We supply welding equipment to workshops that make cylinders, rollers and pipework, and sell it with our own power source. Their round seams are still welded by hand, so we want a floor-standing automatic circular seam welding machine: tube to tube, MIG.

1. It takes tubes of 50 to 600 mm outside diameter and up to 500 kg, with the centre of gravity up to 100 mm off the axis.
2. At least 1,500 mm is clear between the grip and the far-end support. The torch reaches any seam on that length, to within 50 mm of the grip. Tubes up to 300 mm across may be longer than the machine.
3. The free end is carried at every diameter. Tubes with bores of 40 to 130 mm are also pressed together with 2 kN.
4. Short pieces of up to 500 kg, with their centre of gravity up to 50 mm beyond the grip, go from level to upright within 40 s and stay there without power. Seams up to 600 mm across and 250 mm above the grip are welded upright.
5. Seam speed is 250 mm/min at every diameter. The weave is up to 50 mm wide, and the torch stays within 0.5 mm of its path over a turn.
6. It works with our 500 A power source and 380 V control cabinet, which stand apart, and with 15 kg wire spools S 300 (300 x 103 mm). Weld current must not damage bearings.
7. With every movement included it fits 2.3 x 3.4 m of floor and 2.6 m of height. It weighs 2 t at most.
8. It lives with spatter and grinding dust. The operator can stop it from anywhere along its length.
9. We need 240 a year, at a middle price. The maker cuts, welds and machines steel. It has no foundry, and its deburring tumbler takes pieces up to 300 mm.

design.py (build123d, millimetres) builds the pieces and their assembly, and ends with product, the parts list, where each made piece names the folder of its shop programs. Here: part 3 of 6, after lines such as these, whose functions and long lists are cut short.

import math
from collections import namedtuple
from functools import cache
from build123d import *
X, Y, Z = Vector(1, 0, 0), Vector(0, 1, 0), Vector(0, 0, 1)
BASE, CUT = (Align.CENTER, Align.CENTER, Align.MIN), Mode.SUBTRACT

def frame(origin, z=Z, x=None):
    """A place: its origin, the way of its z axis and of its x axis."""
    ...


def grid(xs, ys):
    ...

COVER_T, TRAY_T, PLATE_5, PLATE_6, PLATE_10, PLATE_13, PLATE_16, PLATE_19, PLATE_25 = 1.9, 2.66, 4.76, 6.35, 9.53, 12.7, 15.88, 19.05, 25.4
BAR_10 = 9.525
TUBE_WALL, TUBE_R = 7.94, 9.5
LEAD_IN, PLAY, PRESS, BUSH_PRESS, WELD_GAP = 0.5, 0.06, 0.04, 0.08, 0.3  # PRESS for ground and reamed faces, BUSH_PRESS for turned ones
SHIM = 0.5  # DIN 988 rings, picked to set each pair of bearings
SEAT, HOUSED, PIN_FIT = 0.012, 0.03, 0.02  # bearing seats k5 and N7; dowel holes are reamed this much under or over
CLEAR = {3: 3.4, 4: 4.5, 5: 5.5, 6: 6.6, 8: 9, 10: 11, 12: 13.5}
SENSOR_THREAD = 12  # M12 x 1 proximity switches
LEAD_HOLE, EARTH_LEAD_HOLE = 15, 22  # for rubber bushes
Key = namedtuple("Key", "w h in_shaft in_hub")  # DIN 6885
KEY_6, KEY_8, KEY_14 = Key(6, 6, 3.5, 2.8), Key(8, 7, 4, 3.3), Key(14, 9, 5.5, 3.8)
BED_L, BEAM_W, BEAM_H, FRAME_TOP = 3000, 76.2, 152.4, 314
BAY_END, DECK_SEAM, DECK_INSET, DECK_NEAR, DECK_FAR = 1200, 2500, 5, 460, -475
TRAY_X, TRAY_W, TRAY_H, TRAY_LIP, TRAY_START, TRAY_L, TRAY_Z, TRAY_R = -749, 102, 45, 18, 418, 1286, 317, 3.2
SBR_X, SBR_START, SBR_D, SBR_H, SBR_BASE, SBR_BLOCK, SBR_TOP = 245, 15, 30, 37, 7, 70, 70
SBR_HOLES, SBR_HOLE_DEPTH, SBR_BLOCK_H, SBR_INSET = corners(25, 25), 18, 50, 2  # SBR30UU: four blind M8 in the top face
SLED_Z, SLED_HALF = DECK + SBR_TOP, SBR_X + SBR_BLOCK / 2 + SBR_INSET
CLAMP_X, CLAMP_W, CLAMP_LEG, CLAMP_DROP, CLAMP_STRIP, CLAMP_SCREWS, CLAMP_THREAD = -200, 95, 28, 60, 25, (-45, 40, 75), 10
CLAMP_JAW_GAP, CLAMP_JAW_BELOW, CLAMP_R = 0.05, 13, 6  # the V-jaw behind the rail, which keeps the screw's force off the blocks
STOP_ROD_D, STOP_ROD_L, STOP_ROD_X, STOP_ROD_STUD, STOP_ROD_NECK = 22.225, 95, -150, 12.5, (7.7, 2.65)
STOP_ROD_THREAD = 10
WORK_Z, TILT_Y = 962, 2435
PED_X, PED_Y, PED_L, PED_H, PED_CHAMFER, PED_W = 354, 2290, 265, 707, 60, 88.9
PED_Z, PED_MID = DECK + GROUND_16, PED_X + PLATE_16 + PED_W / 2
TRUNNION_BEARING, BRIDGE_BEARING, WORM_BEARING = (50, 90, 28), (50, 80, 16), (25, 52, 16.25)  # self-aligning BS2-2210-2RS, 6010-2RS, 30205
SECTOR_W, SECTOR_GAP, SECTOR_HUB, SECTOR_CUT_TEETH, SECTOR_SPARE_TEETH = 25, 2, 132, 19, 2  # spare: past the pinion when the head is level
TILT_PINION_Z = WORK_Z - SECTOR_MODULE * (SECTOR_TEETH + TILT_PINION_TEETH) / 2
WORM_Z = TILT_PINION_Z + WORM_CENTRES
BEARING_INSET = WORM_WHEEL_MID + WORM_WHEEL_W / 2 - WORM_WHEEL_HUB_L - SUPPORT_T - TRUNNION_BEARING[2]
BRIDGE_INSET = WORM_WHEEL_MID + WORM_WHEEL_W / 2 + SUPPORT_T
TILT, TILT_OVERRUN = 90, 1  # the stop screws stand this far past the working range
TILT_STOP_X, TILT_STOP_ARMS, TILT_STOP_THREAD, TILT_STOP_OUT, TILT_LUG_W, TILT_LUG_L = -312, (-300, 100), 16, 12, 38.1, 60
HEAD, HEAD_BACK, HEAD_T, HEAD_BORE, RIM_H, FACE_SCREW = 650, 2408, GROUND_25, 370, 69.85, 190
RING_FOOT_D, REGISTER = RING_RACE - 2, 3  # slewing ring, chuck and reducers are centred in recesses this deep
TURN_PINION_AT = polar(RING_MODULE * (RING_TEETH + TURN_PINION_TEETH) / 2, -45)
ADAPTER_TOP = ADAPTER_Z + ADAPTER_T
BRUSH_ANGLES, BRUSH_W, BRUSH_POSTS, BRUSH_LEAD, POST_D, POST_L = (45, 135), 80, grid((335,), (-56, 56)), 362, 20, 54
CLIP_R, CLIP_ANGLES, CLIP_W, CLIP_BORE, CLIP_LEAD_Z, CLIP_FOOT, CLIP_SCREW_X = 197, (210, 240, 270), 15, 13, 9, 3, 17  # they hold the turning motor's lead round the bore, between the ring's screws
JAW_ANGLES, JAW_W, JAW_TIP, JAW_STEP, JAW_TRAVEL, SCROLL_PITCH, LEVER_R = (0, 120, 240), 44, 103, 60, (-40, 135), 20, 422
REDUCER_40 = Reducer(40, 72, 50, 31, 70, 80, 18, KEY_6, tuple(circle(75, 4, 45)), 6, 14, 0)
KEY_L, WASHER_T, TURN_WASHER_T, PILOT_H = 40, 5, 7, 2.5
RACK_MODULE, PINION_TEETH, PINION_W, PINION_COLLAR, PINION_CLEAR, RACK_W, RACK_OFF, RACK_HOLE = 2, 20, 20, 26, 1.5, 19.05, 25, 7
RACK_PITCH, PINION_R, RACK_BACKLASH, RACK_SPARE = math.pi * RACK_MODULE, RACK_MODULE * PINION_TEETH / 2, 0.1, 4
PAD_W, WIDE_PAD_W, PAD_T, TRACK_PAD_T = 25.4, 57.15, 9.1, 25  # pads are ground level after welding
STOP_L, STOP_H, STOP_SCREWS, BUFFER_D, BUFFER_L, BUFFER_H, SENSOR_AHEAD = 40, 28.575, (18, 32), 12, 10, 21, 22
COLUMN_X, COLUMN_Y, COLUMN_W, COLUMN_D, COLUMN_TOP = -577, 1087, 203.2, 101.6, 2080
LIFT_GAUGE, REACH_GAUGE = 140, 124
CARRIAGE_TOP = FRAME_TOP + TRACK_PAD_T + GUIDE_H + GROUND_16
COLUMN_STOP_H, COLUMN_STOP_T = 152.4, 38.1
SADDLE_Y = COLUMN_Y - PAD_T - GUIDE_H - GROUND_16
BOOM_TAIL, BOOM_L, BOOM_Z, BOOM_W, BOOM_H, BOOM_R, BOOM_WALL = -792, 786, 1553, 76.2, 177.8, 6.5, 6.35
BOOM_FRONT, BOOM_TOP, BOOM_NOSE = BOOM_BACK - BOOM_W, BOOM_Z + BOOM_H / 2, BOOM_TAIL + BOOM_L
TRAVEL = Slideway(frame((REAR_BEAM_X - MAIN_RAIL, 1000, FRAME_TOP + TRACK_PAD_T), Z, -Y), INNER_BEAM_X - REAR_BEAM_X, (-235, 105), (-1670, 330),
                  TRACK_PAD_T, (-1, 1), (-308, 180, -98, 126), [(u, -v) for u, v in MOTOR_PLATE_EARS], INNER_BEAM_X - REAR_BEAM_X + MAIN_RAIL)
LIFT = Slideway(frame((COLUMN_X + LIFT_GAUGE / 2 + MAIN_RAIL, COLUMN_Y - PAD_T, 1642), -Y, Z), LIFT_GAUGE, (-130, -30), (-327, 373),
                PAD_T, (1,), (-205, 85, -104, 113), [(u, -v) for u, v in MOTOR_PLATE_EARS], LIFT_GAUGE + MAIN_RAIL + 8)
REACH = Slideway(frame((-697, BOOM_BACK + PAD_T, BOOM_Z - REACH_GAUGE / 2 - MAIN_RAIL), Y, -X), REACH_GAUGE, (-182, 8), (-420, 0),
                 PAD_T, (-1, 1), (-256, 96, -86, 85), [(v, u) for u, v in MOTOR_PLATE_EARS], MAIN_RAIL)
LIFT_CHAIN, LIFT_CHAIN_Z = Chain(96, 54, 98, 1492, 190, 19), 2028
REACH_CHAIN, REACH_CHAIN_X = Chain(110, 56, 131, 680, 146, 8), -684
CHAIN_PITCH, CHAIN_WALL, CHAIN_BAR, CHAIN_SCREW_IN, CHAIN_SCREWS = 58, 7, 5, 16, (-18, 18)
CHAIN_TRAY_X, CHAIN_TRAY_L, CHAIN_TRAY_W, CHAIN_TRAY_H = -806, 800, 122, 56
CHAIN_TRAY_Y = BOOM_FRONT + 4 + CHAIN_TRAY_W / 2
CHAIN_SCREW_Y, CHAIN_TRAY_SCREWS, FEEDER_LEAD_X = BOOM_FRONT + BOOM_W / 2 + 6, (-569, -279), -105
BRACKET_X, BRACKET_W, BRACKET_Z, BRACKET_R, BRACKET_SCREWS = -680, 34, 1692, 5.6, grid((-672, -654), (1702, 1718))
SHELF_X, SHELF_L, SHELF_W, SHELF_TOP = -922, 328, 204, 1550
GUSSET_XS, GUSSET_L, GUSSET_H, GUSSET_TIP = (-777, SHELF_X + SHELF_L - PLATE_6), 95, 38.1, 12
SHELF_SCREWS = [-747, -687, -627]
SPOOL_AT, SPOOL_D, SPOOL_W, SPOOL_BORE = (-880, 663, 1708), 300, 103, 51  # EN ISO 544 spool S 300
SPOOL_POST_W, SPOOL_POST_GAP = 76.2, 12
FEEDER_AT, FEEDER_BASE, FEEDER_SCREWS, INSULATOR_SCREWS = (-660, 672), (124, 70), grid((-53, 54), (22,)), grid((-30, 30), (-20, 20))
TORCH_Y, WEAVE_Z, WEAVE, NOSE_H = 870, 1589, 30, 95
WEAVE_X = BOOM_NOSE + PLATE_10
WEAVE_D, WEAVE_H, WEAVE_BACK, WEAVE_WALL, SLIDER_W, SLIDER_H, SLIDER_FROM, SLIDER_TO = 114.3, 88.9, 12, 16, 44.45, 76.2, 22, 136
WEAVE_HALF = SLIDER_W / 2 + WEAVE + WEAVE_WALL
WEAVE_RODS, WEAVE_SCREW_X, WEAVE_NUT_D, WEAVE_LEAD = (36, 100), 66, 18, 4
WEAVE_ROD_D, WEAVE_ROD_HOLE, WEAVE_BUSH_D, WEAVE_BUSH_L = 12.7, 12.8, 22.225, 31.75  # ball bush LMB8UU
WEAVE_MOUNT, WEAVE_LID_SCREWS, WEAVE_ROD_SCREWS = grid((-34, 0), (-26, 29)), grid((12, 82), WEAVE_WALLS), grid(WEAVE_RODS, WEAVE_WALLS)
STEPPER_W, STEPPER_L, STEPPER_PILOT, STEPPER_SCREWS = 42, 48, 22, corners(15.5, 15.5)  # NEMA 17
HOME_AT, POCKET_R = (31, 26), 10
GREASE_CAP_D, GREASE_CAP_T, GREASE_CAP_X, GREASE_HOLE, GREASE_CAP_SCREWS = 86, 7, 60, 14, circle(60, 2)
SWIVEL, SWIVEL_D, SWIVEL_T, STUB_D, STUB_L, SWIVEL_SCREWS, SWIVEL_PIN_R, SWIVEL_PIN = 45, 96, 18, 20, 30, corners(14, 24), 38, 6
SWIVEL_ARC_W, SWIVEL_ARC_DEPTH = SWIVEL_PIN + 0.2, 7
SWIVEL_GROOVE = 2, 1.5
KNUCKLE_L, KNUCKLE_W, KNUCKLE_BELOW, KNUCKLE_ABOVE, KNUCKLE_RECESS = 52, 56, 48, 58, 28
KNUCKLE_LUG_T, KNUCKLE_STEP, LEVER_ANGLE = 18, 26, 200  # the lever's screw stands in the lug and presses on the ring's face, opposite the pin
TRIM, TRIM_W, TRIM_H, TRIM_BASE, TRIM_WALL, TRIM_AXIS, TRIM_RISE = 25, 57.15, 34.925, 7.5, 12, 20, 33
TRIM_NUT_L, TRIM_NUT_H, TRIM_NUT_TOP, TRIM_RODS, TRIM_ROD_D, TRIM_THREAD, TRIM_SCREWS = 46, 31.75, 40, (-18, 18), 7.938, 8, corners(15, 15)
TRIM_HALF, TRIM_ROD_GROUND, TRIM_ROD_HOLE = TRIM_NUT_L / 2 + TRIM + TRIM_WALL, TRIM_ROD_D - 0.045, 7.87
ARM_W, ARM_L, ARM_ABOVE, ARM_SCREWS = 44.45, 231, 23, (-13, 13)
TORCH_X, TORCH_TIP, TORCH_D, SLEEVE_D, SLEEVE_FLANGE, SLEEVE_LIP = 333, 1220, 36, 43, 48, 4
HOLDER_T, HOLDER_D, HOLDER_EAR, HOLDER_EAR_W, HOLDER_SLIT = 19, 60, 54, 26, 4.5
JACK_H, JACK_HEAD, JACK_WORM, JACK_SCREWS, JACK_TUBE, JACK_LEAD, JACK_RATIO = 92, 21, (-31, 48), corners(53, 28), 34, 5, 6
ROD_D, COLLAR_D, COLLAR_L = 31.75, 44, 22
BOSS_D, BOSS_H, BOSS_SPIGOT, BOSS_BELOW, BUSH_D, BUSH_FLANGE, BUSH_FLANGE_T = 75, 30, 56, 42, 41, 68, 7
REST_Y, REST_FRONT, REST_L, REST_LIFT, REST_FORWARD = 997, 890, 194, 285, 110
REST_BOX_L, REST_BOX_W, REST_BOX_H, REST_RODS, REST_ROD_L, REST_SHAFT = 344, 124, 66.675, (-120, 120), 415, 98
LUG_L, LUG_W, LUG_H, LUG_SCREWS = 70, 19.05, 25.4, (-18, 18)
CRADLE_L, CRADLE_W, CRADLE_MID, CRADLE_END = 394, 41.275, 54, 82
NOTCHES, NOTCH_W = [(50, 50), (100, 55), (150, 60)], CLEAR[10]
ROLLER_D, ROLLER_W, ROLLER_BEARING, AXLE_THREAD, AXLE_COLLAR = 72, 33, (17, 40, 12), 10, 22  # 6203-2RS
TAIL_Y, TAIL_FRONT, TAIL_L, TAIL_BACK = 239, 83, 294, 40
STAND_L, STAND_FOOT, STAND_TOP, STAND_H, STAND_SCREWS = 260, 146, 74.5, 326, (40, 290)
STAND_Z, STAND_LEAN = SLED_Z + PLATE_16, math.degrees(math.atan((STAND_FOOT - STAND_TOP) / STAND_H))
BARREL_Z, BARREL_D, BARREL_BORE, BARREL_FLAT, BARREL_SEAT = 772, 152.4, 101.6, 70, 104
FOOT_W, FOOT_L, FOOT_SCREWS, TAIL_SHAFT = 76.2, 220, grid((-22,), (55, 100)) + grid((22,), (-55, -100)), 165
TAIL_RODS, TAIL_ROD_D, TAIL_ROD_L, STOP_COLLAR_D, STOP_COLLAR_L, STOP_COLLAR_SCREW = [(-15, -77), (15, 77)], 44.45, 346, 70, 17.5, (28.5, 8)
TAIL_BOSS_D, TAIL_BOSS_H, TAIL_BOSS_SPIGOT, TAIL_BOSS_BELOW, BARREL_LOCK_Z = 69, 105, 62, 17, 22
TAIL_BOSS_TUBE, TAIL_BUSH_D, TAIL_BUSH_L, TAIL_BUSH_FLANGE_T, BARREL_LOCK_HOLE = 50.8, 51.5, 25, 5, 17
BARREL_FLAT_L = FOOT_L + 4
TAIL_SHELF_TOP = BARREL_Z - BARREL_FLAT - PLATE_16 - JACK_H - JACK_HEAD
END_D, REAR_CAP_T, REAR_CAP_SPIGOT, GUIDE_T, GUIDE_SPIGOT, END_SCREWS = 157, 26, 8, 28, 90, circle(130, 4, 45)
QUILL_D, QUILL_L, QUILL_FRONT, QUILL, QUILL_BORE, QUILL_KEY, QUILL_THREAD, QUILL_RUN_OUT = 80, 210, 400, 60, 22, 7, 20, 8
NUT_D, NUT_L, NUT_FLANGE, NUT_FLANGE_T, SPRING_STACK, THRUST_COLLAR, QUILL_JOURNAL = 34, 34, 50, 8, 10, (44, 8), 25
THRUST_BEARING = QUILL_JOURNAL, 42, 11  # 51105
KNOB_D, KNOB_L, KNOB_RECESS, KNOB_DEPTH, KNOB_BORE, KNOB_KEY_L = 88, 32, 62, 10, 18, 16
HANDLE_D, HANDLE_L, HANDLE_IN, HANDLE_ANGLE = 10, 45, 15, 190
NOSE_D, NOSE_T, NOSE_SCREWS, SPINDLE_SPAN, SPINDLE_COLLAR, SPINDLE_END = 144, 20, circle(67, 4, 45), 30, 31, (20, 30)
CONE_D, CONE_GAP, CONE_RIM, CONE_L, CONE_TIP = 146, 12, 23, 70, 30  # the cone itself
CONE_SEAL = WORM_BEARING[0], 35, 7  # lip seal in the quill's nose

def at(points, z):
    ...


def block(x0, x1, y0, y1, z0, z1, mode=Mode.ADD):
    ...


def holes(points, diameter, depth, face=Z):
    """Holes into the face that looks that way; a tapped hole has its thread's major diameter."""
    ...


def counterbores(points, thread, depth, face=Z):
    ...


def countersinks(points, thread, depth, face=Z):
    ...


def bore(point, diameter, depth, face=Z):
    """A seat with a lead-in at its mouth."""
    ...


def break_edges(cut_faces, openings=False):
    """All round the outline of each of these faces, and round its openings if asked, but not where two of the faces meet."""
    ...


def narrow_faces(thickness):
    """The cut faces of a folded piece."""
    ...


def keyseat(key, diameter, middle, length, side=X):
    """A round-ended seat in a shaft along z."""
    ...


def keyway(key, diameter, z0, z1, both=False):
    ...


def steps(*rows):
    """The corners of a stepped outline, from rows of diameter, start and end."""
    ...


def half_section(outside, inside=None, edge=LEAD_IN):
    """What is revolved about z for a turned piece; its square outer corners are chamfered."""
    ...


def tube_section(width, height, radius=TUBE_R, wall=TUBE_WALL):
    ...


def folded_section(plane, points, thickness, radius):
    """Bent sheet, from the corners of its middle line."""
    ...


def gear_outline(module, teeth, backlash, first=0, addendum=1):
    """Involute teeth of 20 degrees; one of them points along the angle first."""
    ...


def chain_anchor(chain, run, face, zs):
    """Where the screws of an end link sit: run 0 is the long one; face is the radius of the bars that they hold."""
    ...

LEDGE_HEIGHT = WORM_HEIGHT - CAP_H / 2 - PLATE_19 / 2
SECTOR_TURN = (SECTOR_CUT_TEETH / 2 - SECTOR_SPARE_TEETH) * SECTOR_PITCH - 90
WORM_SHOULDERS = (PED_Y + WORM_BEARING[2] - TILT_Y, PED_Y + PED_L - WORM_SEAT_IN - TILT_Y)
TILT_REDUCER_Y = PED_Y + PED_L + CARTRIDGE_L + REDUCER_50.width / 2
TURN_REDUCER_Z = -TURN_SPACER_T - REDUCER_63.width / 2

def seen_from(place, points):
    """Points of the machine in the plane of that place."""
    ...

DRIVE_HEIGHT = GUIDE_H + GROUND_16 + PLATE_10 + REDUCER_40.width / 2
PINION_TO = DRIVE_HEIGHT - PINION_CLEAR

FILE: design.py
def pinion_shaft(head):
    """The middle of the reducer is z = 0."""
    side = REDUCER_40.width / 2
    with BuildPart() as shaft:
        revolve(half_section(steps((REDUCER_40.bore - SEAT, 1 - side, side), (PINION_COLLAR, side, PINION_TO - PINION_W), (head, PINION_TO - PINION_W, PINION_TO))), Axis.Z)
        keyseat(KEY_6, REDUCER_40.bore, 0, KEY_L)
        holes([(0, 0, 1 - side)], 6, 12, -Z)
    return shaft.part


def make_rack_pinion_blank():
    return pinion_shaft(2 * (PINION_R + RACK_MODULE))


def make_rack_pinion():
    with BuildPart() as pinion:
        add(pinion_shaft(PINION_COLLAR + 2))
        extrude(gear_outline(RACK_MODULE, PINION_TEETH, RACK_BACKLASH).moved(Pos(0, 0, PINION_TO - PINION_W)), PINION_W, dir=Z)
    return pinion.part


# ---------------------------------------------------------------- column and boom

def make_column():
    with BuildPart() as column:
        extrude(tube_section(COLUMN_W, COLUMN_D), COLUMN_TOP - CARRIAGE_TOP)
        anchor = LIFT_CHAIN_Z - LIFT_CHAIN.long + CHAIN_SCREW_IN - CARRIAGE_TOP
        holes([(-COLUMN_W / 2, y, anchor) for y in CHAIN_SCREWS], 5, TUBE_WALL, -X)
    return column.part


def make_column_cap():
    with BuildPart() as cap:
        with BuildSketch():
            RectangleRounded(COLUMN_W, COLUMN_D, TUBE_R)
        extrude(amount=PLATE_5)
    return cap.part


def make_column_stop():
    """The saddle's lower stop. Its top is z = 0, and it lies on the column at y = 0."""
    with BuildPart() as stop:
        with BuildSketch():
            Rectangle(COLUMN_W, COLUMN_STOP_T, align=(Align.CENTER, Align.MAX))
        extrude(amount=-COLUMN_STOP_H)
        holes(at(grid((-LIFT_GAUGE / 2, LIFT_GAUGE / 2), (-PAD_T - BUFFER_H,)), 0), 4, 7.5)
    return stop.part


REACH_ANCHOR_X = REACH_CHAIN_X + REACH_CHAIN.long - CHAIN_SCREW_IN
REACH_ANCHORS = [(REACH_ANCHOR_X, CHAIN_SCREW_Y + y) for y in CHAIN_SCREWS]
TRAY_FIXINGS = grid(CHAIN_TRAY_SCREWS, (CHAIN_SCREW_Y,))
SHELF_SCREW_Z = SHELF_TOP - PLATE_10 - GUSSET_H / 2
BOOM = frame((BOOM_TAIL, BOOM_FRONT + BOOM_W / 2, BOOM_Z), X, Y)


def make_boom():
    """It runs along z from its tail; x points to the column and y up."""
    local = lambda points: [(BOOM.inverse() * Pos(p)).position for p in points]
    with BuildPart() as boom:
        extrude(tube_section(BOOM_W, BOOM_H, BOOM_R, BOOM_WALL), BOOM_L)
        break_edges(faces().filter_by(Axis.Z), openings=True)
        holes(local(at(REACH_ANCHORS, BOOM_TOP)), 5, BOOM_WALL, Y)
        holes(local(at(TRAY_FIXINGS, BOOM_TOP)), 4, BOOM_WALL, Y)
        holes(local([(FEEDER_LEAD_X, CHAIN_SCREW_Y, BOOM_TOP)]), LEAD_HOLE, BOOM_WALL, Y)
        holes(local([(x, BOOM_FRONT, SHELF_SCREW_Z) for x in SHELF_SCREWS]), 6, BOOM_WALL, -X)
    return boom.part


def make_nose_plate():
    """The oscillator's axis is the origin."""
    with BuildPart() as plate:
        with BuildSketch():
            with Locations((BOOM_FRONT - TORCH_Y, BOOM_TOP - WEAVE_Z)):
                Rectangle(BOOM_W, NOSE_H, align=(Align.MIN, Align.MAX))
        extrude(amount=PLATE_10)
        holes(at(WEAVE_MOUNT, PLATE_10), 6, PLATE_10)
    return plate.part


def make_chain_tray():
    side, mid = (CHAIN_TRAY_W - TRAY_T) / 2, TRAY_T / 2
    local = lambda points: [(x - CHAIN_TRAY_X, y - CHAIN_TRAY_Y, TRAY_T) for x, y in points]
    with BuildPart() as tray:
        extrude(folded_section(Plane.YZ, [(-side, CHAIN_TRAY_H), (-side, mid), (side, mid), (side, CHAIN_TRAY_H)], TRAY_T, TRAY_R), CHAIN_TRAY_L, dir=X)
        break_edges(narrow_faces(TRAY_T))
        holes(local(REACH_ANCHORS), CLEAR[5], TRAY_T)
        countersinks(local(TRAY_FIXINGS), 4, TRAY_T)
        holes(local([(FEEDER_LEAD_X, CHAIN_SCREW_Y)]), LEAD_HOLE + 6, TRAY_T)
    return tray.part


LIFT_CHAIN_AT = frame((COLUMN_X - COLUMN_W / 2 - LIFT_CHAIN.radius, COLUMN_Y + COLUMN_D / 2, LIFT_CHAIN_Z), Y, -Z)
REACH_CHAIN_AT = frame((REACH_CHAIN_X, CHAIN_TRAY_Y, BOOM_TOP + TRAY_T + REACH_CHAIN.radius), -Y, X)
BRACKET = frame((BRACKET_X, SADDLE_Y, BRACKET_Z), -Y, X)


def moving_anchor(chain, place, lift=0):
    return [(place * Pos(p)).position for p in chain_anchor(chain, 1, chain.radius - chain.h + lift, CHAIN_SCREWS)]


BRACKET_UPPER, BRACKET_SIDE = ([(BRACKET.inverse() * Pos(p)).position for p in moving_anchor(*chain)] for chain in ((REACH_CHAIN, REACH_CHAIN_AT), (LIFT_CHAIN, LIFT_CHAIN_AT)))
BRACKET_TOP, BRACKET_LEFT, BRACKET_LEVEL, BRACKET_BEND = BRACKET_UPPER[0].Y, BRACKET_SIDE[0].X, BRACKET_SIDE[0].Y, BRACKET_R + PLATE_5
BRACKET_TAB = (min(p.Z for p in BRACKET_UPPER) - BRACKET_W / 2, max(p.Z for p in BRACKET_UPPER) + BRACKET_W / 2, BRACKET_UPPER[0].X + BRACKET_W / 2)
BRACKET_END = min(p.Z for p in BRACKET_SIDE) - BRACKET_W / 2


def bracket_web():
    w, knee, left, level = BRACKET_W, BRACKET_LEFT + 2 * BRACKET_W, BRACKET_LEFT + BRACKET_BEND, BRACKET_LEVEL
    with BuildSketch() as web:
        Polygon((0, 0), (w, 0), (w, BRACKET_TOP - BRACKET_BEND), (0, BRACKET_TOP - BRACKET_BEND), (0, 3.5 * w), (knee, level + w / 2), (left, level + w / 2),
                (left, level - w / 2), (knee - w / 2, level - w / 2), (0, 2 * w), align=None)
        with Locations(*[(x - BRACKET_X, z - BRACKET_Z) for x, z in BRACKET_SCREWS]):
            Circle(CLEAR[6] / 2, mode=CUT)
    return web.sketch


def make_chain_bracket():
    """It lies on the saddle at z = 0 and holds the moving ends of both chains"""
    t, w, top, left, (near, far, tip) = PLATE_5, BRACKET_W, BRACKET_TOP, BRACKET_LEFT, BRACKET_TAB
    with BuildPart() as bracket:
        extrude(bracket_web(), t)
        extrude(folded_section(Plane.YZ, [(top - BRACKET_BEND - 1, t / 2), (top - t / 2, t / 2), (top - t / 2, far)], t, BRACKET_R), tip, dir=X)
        block(w, tip, top - BRACKET_BEND - t, top + t, -t, near, CUT)
        flange = [(left + BRACKET_BEND + 1, t / 2), (left + t / 2, t / 2), (left + t / 2, BRACKET_END)]
        extrude(folded_section(Plane.XZ.offset(w / 2 - BRACKET_LEVEL), flange, t, BRACKET_R), w, dir=Y)
        break_edges(narrow_faces(t).filter_by(GeomType.PLANE))
        holes(BRACKET_UPPER, 5, t, Y)
        holes(BRACKET_SIDE, 5, t, -X)
    return bracket.part


def make_shelf():
    """The feeder's middle is the origin."""
    with BuildPart() as shelf:
        with BuildSketch():
            with Locations((SHELF_X - FEEDER_AT[0], BOOM_FRONT - FEEDER_AT[1])):
                Rectangle(SHELF_L, SHELF_W, align=(Align.MIN, Align.MAX))
        extrude(amount=PLATE_10)
        break_edges(faces().filter_by(Axis.Z))
        holes(at(INSULATOR_SCREWS, PLATE_10), CLEAR[6], PLATE_10)
    return shelf.part


def make_shelf_gusset():
    with BuildPart() as gusset:
        with BuildSketch():
            Polygon((0, 0), (-GUSSET_L, 0), (-GUSSET_L, -GUSSET_TIP / 2), (-GUSSET_L / 2, -GUSSET_H), (0, -GUSSET_H), align=None)
        extrude(amount=PLATE_6)
    return gusset.part


def make_shelf_strip():
    with BuildPart() as strip:
        with BuildSketch():
            Rectangle(GUSSET_XS[1] - GUSSET_XS[0] - PLATE_6, GUSSET_H, align=(Align.MIN, Align.CENTER))
        extrude(amount=BAR_10)
        holes([(x - GUSSET_XS[0] - PLATE_6, 0, BAR_10) for x in SHELF_SCREWS], CLEAR[6], BAR_10)
    return strip.part


def make_spool_post():
    with BuildPart() as post:
        with BuildSketch():
            Circle(SPOOL_POST_W / 2)
            Rectangle(SPOOL_POST_W, SPOOL_AT[2] - SHELF_TOP, align=(Align.CENTER, Align.MAX))
        extrude(amount=PLATE_10)
        holes([(0, 0, PLATE_10)], CLEAR[12], PLATE_10)
    return post.part


def make_feeder_insulator():
    with BuildPart() as plate:
        with BuildSketch():
            RectangleRounded(*FEEDER_BASE, 4)
        extrude(amount=PLATE_19)
        holes(at(FEEDER_SCREWS + INSULATOR_SCREWS, PLATE_19), 6, PLATE_19)
    return plate.part


# ---------------------------------------------------------------- oscillator and torch mount: x out along the boom, y along the bed, z up

def make_weave_body():
    room = WEAVE_HALF - WEAVE_WALL
    with BuildPart() as body:
        with BuildSketch(Plane.XY.offset(-WEAVE_H / 2)):
            Rectangle(WEAVE_D, 2 * WEAVE_HALF, align=(Align.MIN, Align.CENTER))
            with Locations((WEAVE_BACK, 0)):
                RectangleRounded(2 * WEAVE_D, 2 * room, POCKET_R, align=(Align.MIN, Align.CENTER), mode=CUT)
        extrude(amount=WEAVE_H)
        countersinks([(WEAVE_BACK, y, z) for y, z in WEAVE_MOUNT], 6, WEAVE_BACK, X)
        holes([(x, WEAVE_HALF, 0) for x in WEAVE_RODS], WEAVE_ROD_HOLE, 2 * WEAVE_HALF, Y)
        holes(at(WEAVE_ROD_SCREWS, -WEAVE_H / 2), 6, WEAVE_H / 2, -Z)  # for the set screws that hold the rods
        holes([(WEAVE_SCREW_X, WEAVE_HALF, 0)], STEPPER_PILOT + 0.1, WEAVE_WALL, Y)
        holes([(WEAVE_SCREW_X + x, WEAVE_HALF, z) for x, z in STEPPER_SCREWS], 3, 9, Y)
        holes([(HOME_AT[0], WEAVE_HALF, HOME_AT[1])], SENSOR_THREAD, WEAVE_WALL, Y)
        holes(at(WEAVE_LID_SCREWS, WEAVE_H / 2), 4, 10)
    return body.part


def make_weave_lid():
    with BuildPart() as lid:
        with BuildSketch():
            RectangleRounded(WEAVE_D, 2 * WEAVE_HALF, 2, align=(Align.MIN, Align.CENTER))
        extrude(amount=PLATE_6)
        countersinks(at(WEAVE_LID_SCREWS, PLATE_6), 4, PLATE_6)
        holes([(GREASE_CAP_X, 0, PLATE_6)], GREASE_HOLE, PLATE_6)
        holes([(GREASE_CAP_X + x, y, PLATE_6) for x, y in GREASE_CAP_SCREWS], 4, PLATE_6)
    return lid.part


def make_grease_cap():
    with BuildPart() as cap:
        revolve(half_section(steps((GREASE_CAP_D, 0, GREASE_CAP_T)), steps((GREASE_HOLE, 0, GREASE_CAP_T))), Axis.Z)
        countersinks(at(GREASE_CAP_SCREWS, GREASE_CAP_T), 4, GREASE_CAP_T)
    return cap.part


def guide_rod(diameter, length):
    with BuildPart() as rod:
        revolve(half_section(steps((diameter, 0, length))), Axis.Z)
    return rod.part


def make_weave_rod():
    return guide_rod(WEAVE_ROD_D, 2 * WEAVE_HALF)


def make_weave_slider():
    with BuildPart() as slider:
        with BuildSketch(Plane.XY.offset(-SLIDER_H / 2)):
            with Locations((SLIDER_FROM, 0)):
                Rectangle(SLIDER_TO - SLIDER_FROM, SLIDER_W, align=(Align.MIN, Align.CENTER))
        extrude(amount=SLIDER_H)
        holes([(x, SLIDER_W / 2, 0) for x in WEAVE_RODS], WEAVE_BUSH_D - HOUSED, SLIDER_W, Y)
        holes([(WEAVE_SCREW_X, SLIDER_W / 2, 0)], WEAVE_NUT_D, SLIDER_W, Y)
        holes([(WEAVE_SCREW_X, 0, SLIDER_H / 2)], 6, SLIDER_H / 2)
        holes([(SLIDER_TO, y, z) for y, z in SWIVEL_SCREWS], 5, 14, X)
    return slider.part


def make_swivel_blank():
    with BuildPart() as ring:
        revolve(half_section(steps((SWIVEL_D, 0, SWIVEL_T), (STUB_D - PLAY, SWIVEL_T, SWIVEL_T + STUB_L + 0.1))), Axis.Z)
        holes([(0, 0, SWIVEL_T + STUB_L + 0.1)], 6, 14)
    return ring.part


def swivel_arc():
    with BuildSketch() as arc:
        SlotArc(CenterArc((0, 0), SWIVEL_PIN_R, 90 - SWIVEL, 2 * SWIVEL, mode=Mode.PRIVATE), SWIVEL_ARC_W)
    return arc.sketch


def make_swivel_ring():
    with BuildPart() as ring:
        add(make_swivel_blank())
        width, depth = SWIVEL_GROOVE
        span = (SWIVEL_T - width) / 2, (SWIVEL_T + width) / 2
        revolve(half_section(steps((SWIVEL_D, *span)), steps((SWIVEL_D - 2 * depth, *span)), 0), Axis.Z, mode=CUT)
        extrude(swivel_arc().moved(Pos(0, 0, SWIVEL_T)), SWIVEL_ARC_DEPTH, dir=-Z, mode=CUT)
        countersinks(at(SWIVEL_SCREWS, SWIVEL_T), 5, SWIVEL_T)
    return ring.part


def make_swivel_knuckle():
    with BuildPart() as knuckle:
        with BuildSketch():
            with Locations((0, -KNUCKLE_BELOW)):
                Rectangle(KNUCKLE_W, KNUCKLE_BELOW + KNUCKLE_ABOVE, align=(Align.CENTER, Align.MIN))
            chamfer(vertices(), 6)
        extrude(amount=KNUCKLE_L)
        block(-KNUCKLE_W / 2, KNUCKLE_W / 2, -KNUCKLE_BELOW, -KNUCKLE_STEP, KNUCKLE_LUG_T, KNUCKLE_L, CUT)
        bore((0, 0, 0), STUB_D, KNUCKLE_L, -Z)
        holes([(0, 0, KNUCKLE_L)], KNUCKLE_RECESS, KNUCKLE_L - STUB_L)
        holes([(0, SWIVEL_PIN_R, 0)], SWIVEL_PIN - PIN_FIT, 14, -Z)
        holes([(0, -SWIVEL_PIN_R, KNUCKLE_LUG_T)], 8, KNUCKLE_LUG_T)
        holes([(x, y + TRIM_RISE, KNUCKLE_L) for x, y in TRIM_SCREWS], 5, 12)
    return knuckle.part


def make_trim_body():
    """Its nut slides along x, and its base is on z = 0."""
    with BuildPart() as body:
        with BuildSketch():
            Rectangle(2 * TRIM_HALF, TRIM_W)
        extrude(amount=TRIM_H)
        block(TRIM_WALL - TRIM_HALF, TRIM_HALF - TRIM_WALL, -TRIM_W / 2, TRIM_W / 2, TRIM_BASE, TRIM_H, CUT)
        countersinks(at(TRIM_SCREWS, TRIM_BASE), 5, TRIM_BASE)
        holes([(TRIM_HALF, y, TRIM_AXIS) for y in TRIM_RODS], TRIM_ROD_HOLE, 2 * TRIM_HALF, X)
        holes([(TRIM_HALF, 0, TRIM_AXIS)], TRIM_THREAD + 0.1, 2 * TRIM_HALF, X)
    return body.part


def make_trim_nut():
    with BuildPart() as slide:
        with BuildSketch(Plane.XY.offset(TRIM_NUT_TOP)):
            Rectangle(TRIM_NUT_L, TRIM_W)
        extrude(amount=-TRIM_NUT_H)
        holes([(TRIM_NUT_L / 2, y, TRIM_AXIS) for y in TRIM_RODS], TRIM_ROD_D, TRIM_NUT_L, X)
        holes([(TRIM_NUT_L / 2, 0, TRIM_AXIS)], TRIM_THREAD, TRIM_NUT_L, X)
        holes(at(TRIM_SCREWS, TRIM_NUT_TOP), 5, 10)
        holes([(0, -TRIM_W / 2, TRIM_AXIS)], 5, TRIM_W / 2 + TRIM_RODS[0], -Y)  # for the screw that locks it on a rod
    return slide.part


def make_trim_rod():
    return guide_rod(TRIM_ROD_GROUND, 2 * TRIM_HALF)


ARM_HOLDER_Y = ARM_ABOVE - ARM_L + HOLDER_T / 2

def make_torch_arm():
    """The middle of its four screws is the origin, and y is up."""
    with BuildPart() as arm:
        with BuildSketch():
            with Locations((0, ARM_ABOVE)):
                Rectangle(ARM_W, ARM_L, align=(Align.CENTER, Align.MAX))
        extrude(amount=PLATE_13)
        countersinks(at(TRIM_SCREWS, PLATE_13), 5, PLATE_13)
        countersinks(at(grid(ARM_SCREWS, (ARM_HOLDER_Y,)), 0), 5, PLATE_13, -Z)
    return arm.part


SWIVEL_AT = frame((WEAVE_X + SLIDER_TO, TORCH_Y, WEAVE_Z), X, Y)
KNUCKLE_AT = SWIVEL_AT * Pos(0, 0, SWIVEL_T)
UPRIGHT_TRIM = KNUCKLE_AT * Pos(0, TRIM_RISE, KNUCKLE_L) * Rot(0, 0, 90)
LEVEL_TRIM = UPRIGHT_TRIM * Pos(0, 0, TRIM_NUT_TOP) * Rot(0, 0, -90)
ARM_AT = LEVEL_TRIM * Pos(0, 0, TRIM_NUT_TOP)
HOLDER_BACK = TORCH_X - ARM_AT.position.X - PLATE_13
HOLDER_AT = Pos(TORCH_X, TORCH_Y, ARM_AT.position.Z + ARM_ABOVE - ARM_L)
HOLDER_SCREW_Y = 9 - HOLDER_EAR


def holder_outline():
    with BuildSketch() as outline:
        Circle(HOLDER_D / 2)
        Rectangle(HOLDER_EAR_W, HOLDER_EAR, align=(Align.CENTER, Align.MAX))
        Polygon((0, HOLDER_D / 2), (ARM_W / 4 - HOLDER_BACK, HOLDER_D / 2), (-HOLDER_BACK, ARM_W / 2), (-HOLDER_BACK, -ARM_W / 2), (-HOLDER_EAR_W / 2, -HOLDER_D / 2 - 4), (0, 0), align=None)
        fillet([v for v in vertices() if abs(abs(v.X) - HOLDER_EAR_W / 2) < 0.01 and 1 - HOLDER_EAR < v.Y < 0], 6)
    return outline.sketch


def make_torch_holder():
    """A split collar about the torch's axis."""
    with BuildPart() as holder:
        extrude(holder_outline(), HOLDER_T)
        holes([(0, 0, HOLDER_T)], SLEEVE_D, HOLDER_T)
        block(-HOLDER_SLIT / 2, HOLDER_SLIT / 2, -HOLDER_EAR, 0, 0, HOLDER_T, CUT)
        holes([(-HOLDER_EAR_W / 2, HOLDER_SCREW_Y, HOLDER_T / 2)], CLEAR[6], HOLDER_EAR_W / 2, -X)
        holes([(HOLDER_EAR_W / 2, HOLDER_SCREW_Y, HOLDER_T / 2)], 6, HOLDER_EAR_W / 2, X)
        holes([(-HOLDER_BACK, y, HOLDER_T / 2) for y in ARM_SCREWS], 5, 9, -X)
    return holder.part


def make_torch_sleeve_blank():
    with BuildPart() as bush:
        revolve(half_section(steps((SLEEVE_D + PIN_FIT, -2, HOLDER_T), (SLEEVE_FLANGE, HOLDER_T, HOLDER_T + SLEEVE_LIP)), steps((TORCH_D - PIN_FIT, -2, HOLDER_T + SLEEVE_LIP))), Axis.Z)
    return bush.part


def make_torch_sleeve():
    with BuildPart() as bush:
        add(make_torch_sleeve_blank())
        block(0, SLEEVE_FLANGE, -HOLDER_SLIT / 2, HOLDER_SLIT / 2, -2, HOLDER_T + SLEEVE_LIP, CUT)
    return bush.part


# ---------------------------------------------------------------- what roller rest and tailstock share

def sled_blocks(length):
    return grid((-SBR_X, SBR_X), (SBR_INSET + SBR_BLOCK / 2, length - SBR_INSET - SBR_BLOCK / 2))


def sled_screws(length):
    return [(x + u, y + v) for x, y in sled_blocks(length) for u, v in SBR_HOLES]


def clamp_holes():
    holes([(CLAMP_X + x, 0, PLATE_13 / 2) for x in CLAMP_SCREWS], 6, 14, -Y)


CLAMP_RAIL = -SBR_X - CLAMP_X, SBR_H - SBR_TOP


def clamp_vee(stock=0):
    with BuildSketch() as vee:
        with Locations(CLAMP_RAIL):
            RectangleRounded(SBR_D + 2 * (CLAMP_JAW_GAP - stock), SBR_D + 2 * (CLAMP_JAW_GAP - stock), CLAMP_R - stock, rotation=45)
    return vee.sketch


def clamp_outline(stock=0):
    """stock: what the plasma torch leaves in the V."""
    (rail, height), top = CLAMP_RAIL, PLATE_13
    back, jaw, low, foot, throat = rail - SBR_BLOCK / 2, height - CLAMP_JAW_BELOW, top - CLAMP_STRIP, top - CLAMP_DROP, rail - CLAMP_R
    with BuildSketch() as outline:
        Polygon((back, top), (back, jaw), (throat, jaw), (throat, low), (0, low), (0, foot), (CLAMP_LEG, foot), (CLAMP_LEG, low), (CLAMP_W, low), (CLAMP_W, top), align=None)
        fillet([v for v in vertices() if abs(v.Y - low) < 0.01 and v.X < CLAMP_W - 1], CLAMP_R / 2)
        add(clamp_vee(stock), mode=CUT)
    return outline.sketch


def make_rail_clamp():
    """It hangs on a sled's edge; y = 0 is the sled's underside. Its clearance holes let the jaw be set to the rail."""
    with BuildPart() as clamp:
        extrude(clamp_outline(), PLATE_19, dir=Z)
        holes(at(grid(CLAMP_SCREWS, (PLATE_13 / 2,)), PLATE_19), CLEAR[6], PLATE_19)
        holes([(CLAMP_LEG, CLAMP_RAIL[1], PLATE_19 / 2)], CLAMP_THREAD, CLAMP_LEG, X)
    return clamp.part


def make_stop_rod_blank():
    with BuildPart() as rod:
        revolve(half_section(steps((STOP_ROD_THREAD, -STOP_ROD_STUD, 0), (STOP_ROD_D, 0, STOP_ROD_L))), Axis.Z)
    return rod.part


def make_stop_rod():
    neck, width = STOP_ROD_NECK
    with BuildPart() as rod:
        add(make_stop_rod_blank())
        revolve(half_section(steps((STOP_ROD_D, -width, 0)), steps((neck, -width, 0)), 0), Axis.Z, mode=CUT)
        holes([(STOP_ROD_D / 2, 0, STOP_ROD_L / 2)], CLEAR[6], STOP_ROD_D, X)  # for a tommy bar
    return rod.part


def make_rod_boss(stock=0):
    """stock: what is left in the bore until it has been welded in."""
    with BuildPart() as boss:
        revolve(half_section(steps((BOSS_SPIGOT, -BOSS_BELOW, 0), (BOSS_D, 0, BOSS_H))), Axis.Z)
        holes([(0, 0, BOSS_H)], BUSH_D - 2 * stock, BOSS_H + BOSS_BELOW)
        if not stock:
            bore((0, 0, BOSS_H), BUSH_D, 1)
    return boss.part


def make_rod_bush():
    top = BOSS_H + BUSH_FLANGE_T
    with BuildPart() as bush:
        revolve(half_section(steps((BUSH_D + BUSH_PRESS, -BOSS_BELOW, BOSS_H), (BUSH_FLANGE, BOSS_H, top)), steps((ROD_D + BUSH_PRESS, -BOSS_BELOW, top))), Axis.Z)
    return bush.part


def lifting_rod(diameter, length):
    """Its top is z = 0."""
    with BuildPart() as rod:
        revolve(half_section(steps((diameter, -length, 0))), Axis.Z)
        holes([(0, 0, 0)], 10, 20)
    return rod.part


def make_rest_rod():
    return lifting_rod(ROD_D - PLAY, REST_ROD_L)


def make_tail_rod():
    return lifting_rod(TAIL_ROD_D - PRESS, TAIL_ROD_L)


def make_rod_collar():
    with BuildPart() as collar:
        revolve(half_section(steps((COLLAR_D, -COLLAR_L, 0)), steps((ROD_D - PLAY - PRESS, -COLLAR_L, 0))), Axis.Z)
    return collar.part


def jack_plate(width, length, rods, spigot):
    with BuildPart() as plate:
        with BuildSketch():
            Rectangle(width, length)
            Circle(JACK_TUBE / 2 + 2, mode=CUT)
            with Locations(*rods):
                Circle(spigot / 2 + WELD_GAP, mode=CUT)
        extrude(amount=PLATE_13)
        holes(at(JACK_SCREWS, PLATE_13), 8, PLATE_13)
    return plate.part


# ---------------------------------------------------------------- roller rest

REST_MID = REST_Y - REST_FRONT
LUG_X = (REST_BOX_L + LUG_W) / 2
REST_STOP_Y = BAY_END - BEAM_W / 2 - REST_FORWARD - STOP_ROD_D / 2 - REST_FRONT


def make_rest_plate():
    """The middle of its front edge is the origin."""
    with BuildPart() as plate:
        with BuildSketch():
            Rectangle(2 * SLED_HALF, REST_L, align=(Align.CENTER, Align.MIN))
            with Locations(*grid((*REST_RODS, 0), (REST_MID,))):
                Circle(JACK_TUBE / 2 + 3, mode=CUT)
        extrude(amount=PLATE_13)
        break_edges(faces().filter_by(Axis.Z))
        countersinks(at(sled_screws(REST_L), PLATE_13), 8, PLATE_13)
        holes(at(grid((-LUG_X, LUG_X), [REST_MID + y for y in LUG_SCREWS]), PLATE_13), 8, PLATE_13)
        holes([(STOP_ROD_X, REST_STOP_Y, PLATE_13)], STOP_ROD_THREAD, PLATE_13)
        clamp_holes()
    return plate.part


def rest_wall(length):
    with BuildPart() as wall:
        with BuildSketch():
            Rectangle(length, BAR_10)
        extrude(amount=REST_BOX_H)
    return wall.part


def make_rest_side():
    return rest_wall(REST_BOX_L)


def make_rest_end():
    return rest_wall(REST_BOX_W - 2 * BAR_10)


def make_rest_top():
    with BuildPart() as top:
        add(jack_plate(REST_BOX_L, REST_BOX_W, grid(REST_RODS, (0,)), BOSS_SPIGOT))
        break_edges(faces().group_by(Axis.Z)[-1])
    return top.part


def make_rest_lug():
    with BuildPart() as lug:
        with BuildSketch():
            Rectangle(LUG_W, LUG_L)
        extrude(amount=LUG_H)
        holes(at(grid((0,), LUG_SCREWS), LUG_H), CLEAR[8], LUG_H)
    return lug.part


def make_cradle_bar():
    with BuildPart() as bar:
        with BuildSketch():
            Rectangle(CRADLE_L, CRADLE_W)
        extrude(amount=PLATE_13)
        holes(at(grid((*REST_RODS, 0), (0,)), PLATE_13), CLEAR[10], PLATE_13)
    return bar.part


def make_cradle_plate():
    with BuildPart() as plate:
        with BuildSketch():
            Polygon((-CRADLE_L / 2, 0), (CRADLE_L / 2, 0), (CRADLE_L / 2, CRADLE_END), (0, CRADLE_MID), (-CRADLE_L / 2, CRADLE_END), align=None)
            with Locations(*[(side * x, y + CRADLE_END / 2) for x, y in NOTCHES for side in (-1, 1)]):
                SlotCenterToCenter(CRADLE_END, NOTCH_W, rotation=90, mode=CUT)
        extrude(amount=PLATE_6)
        break_edges(faces().filter_by(Axis.Z))
    return plate.part


def make_cradle_end():
    with BuildPart() as end:
        with BuildSketch():
            Rectangle(PLATE_6, CRADLE_W)
        extrude(amount=CRADLE_END - PLATE_13 - 2)
    return end.part


ROLLER_WEB = ROLLER_W / 2 - ROLLER_BEARING[2] - 0.5


def make_roller():
    half, seat = ROLLER_W / 2, ROLLER_BEARING[1] - SEAT
    with BuildPart() as roller:
        inside = steps((seat, -half, -ROLLER_WEB), (ROLLER_BEARING[1] - 5, -ROLLER_WEB, ROLLER_WEB), (seat, ROLLER_WEB, half))
        revolve(half_section(steps((ROLLER_D, -half, half)), inside), Axis.Z)
    return roller.part


def make_roller_axle():
    half, seat = CRADLE_W / 2, ROLLER_BEARING[0] + SEAT
    with BuildPart() as axle:
        outside = steps((seat, -half, -ROLLER_WEB), (AXLE_COLLAR, -ROLLER_WEB, ROLLER_WEB), (seat, ROLLER_WEB, half))
        revolve(half_section(outside), Axis.Z)
        holes([(0, 0, half)], AXLE_THREAD, CRADLE_W)
    return axle.part


# ---------------------------------------------------------------- tailstock

TAIL_MID = TAIL_Y - TAIL_FRONT
TAIL_STOP_Y = BEAM_W + TAIL_BACK + STOP_ROD_D / 2 - TAIL_FRONT
TAIL_FORWARD = REST_FRONT - TAIL_FRONT - TAIL_L - STOP_ROD_L
STAND_ROOM = STAND_L - 2 * PLATE_10
STAND_SLOPE = STAND_H / math.cos(math.radians(STAND_LEAN))


def stand_side_place(side):
    """x runs up the slope from the plate's inner foot edge, and z through the plate."""
    lean = math.radians(STAND_LEAN)
    foot = STAND_FOOT - PLATE_10 / math.cos(lean)
    return frame((side * foot, TAIL_Y, STAND_Z), Vector(side * math.cos(lean), 0, math.sin(lean)), Vector(-side * math.sin(lean), 0, math.cos(lean)))


STAND_BACK = frame((0, TAIL_Y + STAND_L / 2, STAND_Z), -Y, X)
STAND_BACK_SCREWS = seen_from(STAND_BACK, [(stand_side_place(side) * Pos(u, 0, PLATE_10 / 2)).position for side in (-1, 1) for u in STAND_SCREWS])


def make_tail_base():
    """The middle of its front edge is the origin."""
    with BuildPart() as base:
        with BuildSketch():
            Rectangle(2 * SLED_HALF, TAIL_L, align=(Align.CENTER, Align.MIN))
            with Locations((0, TAIL_MID)):
                Circle(JACK_TUBE / 2 + 3, mode=CUT)
                with Locations(*TAIL_RODS):
                    Circle(STOP_COLLAR_D / 2 + 3, mode=CUT)
        extrude(amount=PLATE_16)
        break_edges(faces().filter_by(Axis.Z))
        countersinks(at(sled_screws(TAIL_L), PLATE_16), 8, PLATE_16)
        holes([(STOP_ROD_X, TAIL_STOP_Y, 0)], STOP_ROD_THREAD, PLATE_16, -Z)
        holes([(0, TAIL_L, PLATE_16 / 2)], STOP_ROD_THREAD, STOP_ROD_STUD + 2, Y)
        holes([(-CLAMP_X - x, TAIL_L, PLATE_13 / 2) for x in CLAMP_SCREWS], 6, 14, Y)
        clamp_holes()
    return base.part


def stand_outline(gap_d):
    with BuildSketch() as outline:
        Polygon((-STAND_FOOT, 0), (STAND_FOOT, 0), (STAND_TOP, STAND_H), (-STAND_TOP, STAND_H), align=None)
        with Locations((0, BARREL_Z - STAND_Z)):
            Circle(gap_d / 2 + 1, mode=CUT)
    return outline.sketch


def make_stand_front():
    with BuildPart() as plate:
        extrude(stand_outline(BARREL_D), PLATE_10)
        break_edges(faces().filter_by(Axis.Z))
    return plate.part


def make_stand_back():
    """The screwed cover that the jack's shaft passes"""
    with BuildPart() as plate:
        extrude(stand_outline(END_D), PLATE_10)
        break_edges(faces().filter_by(Axis.Z))
        holes(at(STAND_BACK_SCREWS, PLATE_10), CLEAR[5], PLATE_10)
        holes([(JACK_WORM[0], TAIL_SHELF_TOP + JACK_WORM[1] - STAND_Z, PLATE_10)], 22, PLATE_10)
    return plate.part


def stand_side(back):
    with BuildPart() as plate:
        with BuildSketch():
            Rectangle(STAND_SLOPE - 6, STAND_ROOM, align=(Align.MIN, Align.CENTER))
        extrude(amount=PLATE_10)
        break_edges(faces().filter_by(Axis.Z))
        holes([(u, back.Y * STAND_ROOM / 2, PLATE_10 / 2) for u in STAND_SCREWS], 5, 12, back)
    return plate.part


def make_stand_side():
    return stand_side(-Y)


def make_far_stand_side():
    """The screw that locks the barrel passes through it"""
    lean = math.radians(STAND_LEAN)
    up = (TAIL_SHELF_TOP + BARREL_LOCK_Z - STAND_Z - PLATE_10 / 2 * math.sin(lean)) / math.cos(lean)
    with BuildPart() as plate:
        add(stand_side(Y))
        holes([(up, TAIL_RODS[1][1], PLATE_10)], BARREL_LOCK_HOLE, PLATE_10)
    return plate.part


def make_tail_shelf():
    width = 2 * (STAND_FOOT - PLATE_10 / math.cos(math.radians(STAND_LEAN)) - (TAIL_SHELF_TOP - STAND_Z) * math.tan(math.radians(STAND_LEAN)))
    return jack_plate(width, STAND_ROOM, TAIL_RODS, TAIL_BOSS_SPIGOT)


def make_tail_boss_blank(inside=TAIL_BOSS_TUBE):
    """It keeps the tube's bore until it has been welded in."""
    with BuildPart() as boss:
        outside = steps((TAIL_BOSS_SPIGOT, -TAIL_BOSS_BELOW, 0), (TAIL_BOSS_D, 0, TAIL_BOSS_H))
        revolve(half_section(outside, steps((inside, -TAIL_BOSS_BELOW, TAIL_BOSS_H)), 0), Axis.Z)
    return boss.part


def make_tail_boss():
    """It takes a bush at each end, and between them the screw that locks the rod."""
    with BuildPart() as boss:
        add(make_tail_boss_blank(TAIL_BUSH_D))
        bore((0, 0, TAIL_BOSS_H), TAIL_BUSH_D, 1)
        holes([(-TAIL_BOSS_D / 2, 0, BARREL_LOCK_Z)], CLAMP_THREAD, TAIL_BOSS_D / 2, -X)
    return boss.part


def make_tail_bush():
    """Its flange stands on z = 0."""
    with BuildPart() as bush:
        outside = steps((TAIL_BUSH_D + PRESS, -TAIL_BUSH_L, 0), (TAIL_BOSS_SPIGOT, 0, TAIL_BUSH_FLANGE_T))
        revolve(half_section(outside, steps((TAIL_ROD_D + PRESS, -TAIL_BUSH_L, TAIL_BUSH_FLANGE_T))), Axis.Z)
    return bush.part


def make_barrel_foot():
    with BuildPart() as foot:
        with BuildSketch():
            Rectangle(FOOT_W, FOOT_L)
        extrude(amount=PLATE_16)
        counterbores(at([*TAIL_RODS, (0, 0)], PLATE_16), 10, PLATE_16)
        holes(at(FOOT_SCREWS, PLATE_16), CLEAR[8], PLATE_16)
    return foot.part


def make_barrel_blank():
    """It runs along z, about its middle."""
    half = STAND_L / 2
    with BuildPart() as barrel:
        inside = steps((BARREL_SEAT, -half, REAR_CAP_SPIGOT + 2 - half), (BARREL_BORE, REAR_CAP_SPIGOT + 2 - half, half - GUIDE_SPIGOT - 2), (BARREL_SEAT, half - GUIDE_SPIGOT - 2, half))
        revolve(half_section(steps((BARREL_D, -half, half)), inside), Axis.Z)
    return barrel.part


def make_barrel():
    """The flat for its foot lies at +y."""
    half = STAND_L / 2
    with BuildPart() as barrel:
        add(make_barrel_blank())
        block(-BARREL_D, BARREL_D, BARREL_FLAT, BARREL_D, -BARREL_FLAT_L / 2, BARREL_FLAT_L / 2, CUT)
        holes([(x, BARREL_FLAT, z) for x, z in FOOT_SCREWS], 8, 16, Y)
        for way in (1, -1):
            holes(at(END_SCREWS, way * half), 6, 16, Z * way)
    return barrel.part


def make_rear_cap():
    """It lies on the barrel at z = 0, with its spigot at -z."""
    with BuildPart() as cap:
        revolve(half_section(steps((BARREL_SEAT - PLAY, -REAR_CAP_SPIGOT, 0), (END_D, 0, REAR_CAP_T)), steps((QUILL_JOURNAL + PLAY, -REAR_CAP_SPIGOT, REAR_CAP_T)), 1), Axis.Z)
        countersinks(at(END_SCREWS, REAR_CAP_T), 6, REAR_CAP_T)
    return cap.part


def make_quill_guide():
    with BuildPart() as guide:
        revolve(half_section(steps((BARREL_SEAT - PLAY, -GUIDE_SPIGOT, 0), (END_D, 0, GUIDE_T)), steps((QUILL_D, -GUIDE_SPIGOT, GUIDE_T)), 1), Axis.Z)
        countersinks(at(END_SCREWS, GUIDE_T), 6, GUIDE_T)
        holes([(-END_D / 2, 0, GUIDE_T / 2)], 10, END_D / 2 - QUILL_D / 2 + 1, -X)
    return guide.part


QUILL_POCKET = 2 * WORM_BEARING[2] + SPINDLE_SPAN
QUILL_KEY_AT = TAIL_Y + STAND_L / 2 + GUIDE_T / 2 - QUILL_FRONT
QUILL_SLOT = Key(QUILL_KEY + 0.1, 8, 4.5, 0)


def make_quill_blank():
    """Its nose is z = 0."""
    with BuildPart() as quill:
        inside = steps((NUT_D, -QUILL_L, NUT_L - QUILL_L), (QUILL_BORE, NUT_L - QUILL_L, -QUILL_POCKET - 3), (WORM_BEARING[1] - 10, -QUILL_POCKET - 3, -QUILL_POCKET), (WORM_BEARING[1] - HOUSED, -QUILL_POCKET, 0))
        revolve(half_section(steps((QUILL_D - PLAY, -QUILL_L, 0)), inside), Axis.Z)
    return quill.part


def make_quill():
    with BuildPart() as quill:
        add(make_quill_blank())
        keyseat(QUILL_SLOT, QUILL_D, QUILL_KEY_AT - QUILL / 2, QUILL + QUILL_SLOT.w, -X)
        holes(at(NOSE_SCREWS, 0), 5, 12)
    return quill.part


def make_quill_nut():
    with BuildPart() as bush:
        revolve(half_section(steps((NUT_FLANGE, -NUT_FLANGE_T, 0), (NUT_D + BUSH_PRESS, 0, NUT_L - 2)), steps((QUILL_THREAD, -NUT_FLANGE_T, NUT_L - 2))), Axis.Z)
    return bush.part


QUILL_SCREW_AT = frame((0, TAIL_Y - STAND_L / 2 + REAR_CAP_SPIGOT + SPRING_STACK + THRUST_BEARING[2], BARREL_Z), Y, X)
QUILL_SCREW_BACK = -THRUST_BEARING[2] - SPRING_STACK - REAR_CAP_SPIGOT - REAR_CAP_T - 0.1
QUILL_SCREW_END = QUILL_FRONT - QUILL_L + NUT_L + QUILL - QUILL_SCREW_AT.position.Y
KNOB_SEAT = KNOB_L - KNOB_DEPTH
HANDLE_WAY = X.rotate(Axis.Z, HANDLE_ANGLE)
HANDLE_AT = HANDLE_WAY * (KNOB_D / 2) + Z * (KNOB_SEAT / 2)


def make_quill_screw():
    """The back of its collar is z = 0."""
    end = QUILL_SCREW_BACK - KNOB_SEAT + 1
    with BuildPart() as screw:
        outside = steps((KNOB_BORE - SEAT, end, QUILL_SCREW_BACK), (QUILL_JOURNAL, QUILL_SCREW_BACK, 0), (THRUST_COLLAR[0], 0, THRUST_COLLAR[1]), (QUILL_THREAD, THRUST_COLLAR[1], QUILL_SCREW_END))
        revolve(half_section(outside), Axis.Z)
        keyseat(KEY_6, KNOB_BORE, QUILL_SCREW_BACK - KNOB_SEAT / 2, KNOB_KEY_L)
        holes([(0, 0, end)], 6, 12, -Z)
    return screw.part


def make_quill_knob_blank():
    with BuildPart() as knob:
        revolve(half_section(steps((KNOB_D, 0, KNOB_L)), steps((KNOB_BORE, 0, KNOB_SEAT), (KNOB_RECESS, KNOB_SEAT, KNOB_L)), 1), Axis.Z)
    return knob.part


def make_quill_knob():
    with BuildPart() as knob:
        add(make_quill_knob_blank())
        keyway(KEY_6, KNOB_BORE, 0, KNOB_SEAT)
        holes([HANDLE_AT], HANDLE_D - PIN_FIT, HANDLE_IN + 1, HANDLE_WAY)
    return knob.part


def make_quill_nose():
    with BuildPart() as nose:
        seal = NOSE_T - CONE_SEAL[2]
        inside = steps((WORM_BEARING[1] - 10, 0, 3), (WORM_BEARING[0] + 1, 3, seal), (CONE_SEAL[1] - HOUSED, seal, NOSE_T))
        revolve(half_section(steps((NOSE_D, 0, NOSE_T)), inside, 1), Axis.Z)
        countersinks(at(NOSE_SCREWS, NOSE_T), 5, NOSE_T)
    return nose.part


def make_live_spindle():
    seat, width, front = WORM_BEARING[0] + SEAT, WORM_BEARING[2], NOSE_T + CONE_GAP
    with BuildPart() as spindle:
        outside = steps((seat, 1 - QUILL_POCKET, width - QUILL_POCKET), (SPINDLE_COLLAR, width - QUILL_POCKET, -width - SHIM), (seat, -width - SHIM, front), (SPINDLE_END[0] + PRESS, front, front + SPINDLE_END[1]))
        revolve(half_section(outside), Axis.Z)
    return spindle.part


def make_live_cone():
    with BuildPart() as cone:
        outside = steps((CONE_D, 0, CONE_RIM)) + [(CONE_TIP / 2, CONE_RIM + CONE_L)]
        revolve(half_section(outside, steps((SPINDLE_END[0], 0, CONE_RIM + CONE_L))), Axis.Z)
    return cone.part


# ---------------------------------------------------------------- where things stand

def on(place, points, face=Z):
    """Places for screws and pins whose heads look that way."""
    return [place * frame(p, face) for p in points]


HERE = Location()
SIDES = {"near": 1, "far": -1}
WALLS = {"near": frame((PED_X + PLATE_16, PED_Y, PED_Z), X), "far": frame((-PED_X - PLATE_16 - PED_W, PED_Y, PED_Z), X)}
PEDESTALS = {name: Pos(side * PED_MID, PED_Y + PED_L / 2, PED_Z) * Rot(0, 0, 90 - 90 * side) for name, side in SIDES.items()}
COVERS = {"near": WALLS["near"] * Pos(0, 0, PED_W), "far": WALLS["far"] * Pos(0, 0, -COVER_T)}
HOUSINGS = {name: frame((side * PED_X, TILT_Y, WORK_Z), X * side) for name, side in SIDES.items()}
TILT_PINION_AT = frame((PED_X, TILT_Y, TILT_PINION_Z), X, Z)
HOUSINGS["tilt"] = frame(TILT_PINION_AT.position, X)
TILT_BEARINGS = {name: place * Pos(0, 0, BEARING_INSET) for name, place in HOUSINGS.items()}
BRIDGE_BEARING_AT = HOUSINGS["tilt"] * Pos(0, 0, BRIDGE_INSET)
TILT_RANGE = -TILT_OVERRUN, TILT + TILT_OVERRUN
TRUNNIONS = {name: frame((side * HEAD / 2, TILT_Y, WORK_Z), X * side) for name, side in SIDES.items()}
TILT_STOPS = [Pos(0, TILT_Y, WORK_Z) * Rot(-angle, 0, 0) * frame((TILT_STOP_X, HEAD_BACK - TILT_Y, arm), Y) for angle, arm in zip(TILT_RANGE, TILT_STOP_ARMS)]
SECTOR_AT = TRUNNIONS["near"] * Pos(0, 0, SECTOR_GAP) * Rot(0, 0, SECTOR_TURN)
WORM_AT = frame((PED_MID, TILT_Y, WORM_Z), Y, -Z)
WORM_BEARINGS = {"front": WORM_AT * frame((0, 0, WORM_SHOULDERS[0]), -Z), "back": WORM_AT * Pos(0, 0, WORM_SHOULDERS[1])}
CAP_AT = frame((PED_MID, PED_Y, WORM_Z), Y)
LEDGE_AT = frame((PED_MID, PED_Y, PED_Z + LEDGE_HEIGHT), -Y)
HEAD_AT = frame((0, HEAD_BACK, WORK_Z), -Y)
CHUCK_AT = HEAD_AT * Pos(0, 0, ADAPTER_TOP - REGISTER)
JAWS = {f"jaw {k}": CHUCK_AT * Rot(0, 0, angle) for k, angle in enumerate(JAW_ANGLES, 1)}
BRUSHES = [HEAD_AT * Rot(0, 0, angle) * Pos(0, 0, HEAD_T + POST_L) for angle in BRUSH_ANGLES]
LEAD_CLIPS = [HEAD_AT * Rot(0, 0, angle) * frame((CLIP_R, 0, 0), -Z) for angle in CLIP_ANGLES]

WAYS = {"travel": TRAVEL, "lift": LIFT, "reach": REACH}
DRIVES = {name: way.place * frame((0, 0, DRIVE_HEIGHT), -Z, Y if way is REACH else X) for name, way in WAYS.items()}
DRIVES["tilt"] = frame((PED_MID, TILT_REDUCER_Y, WORM_Z), -Y, -Z)
DRIVES["turn"] = HEAD_AT * frame((*TURN_PINION_AT, TURN_REDUCER_Z), Z, -X)
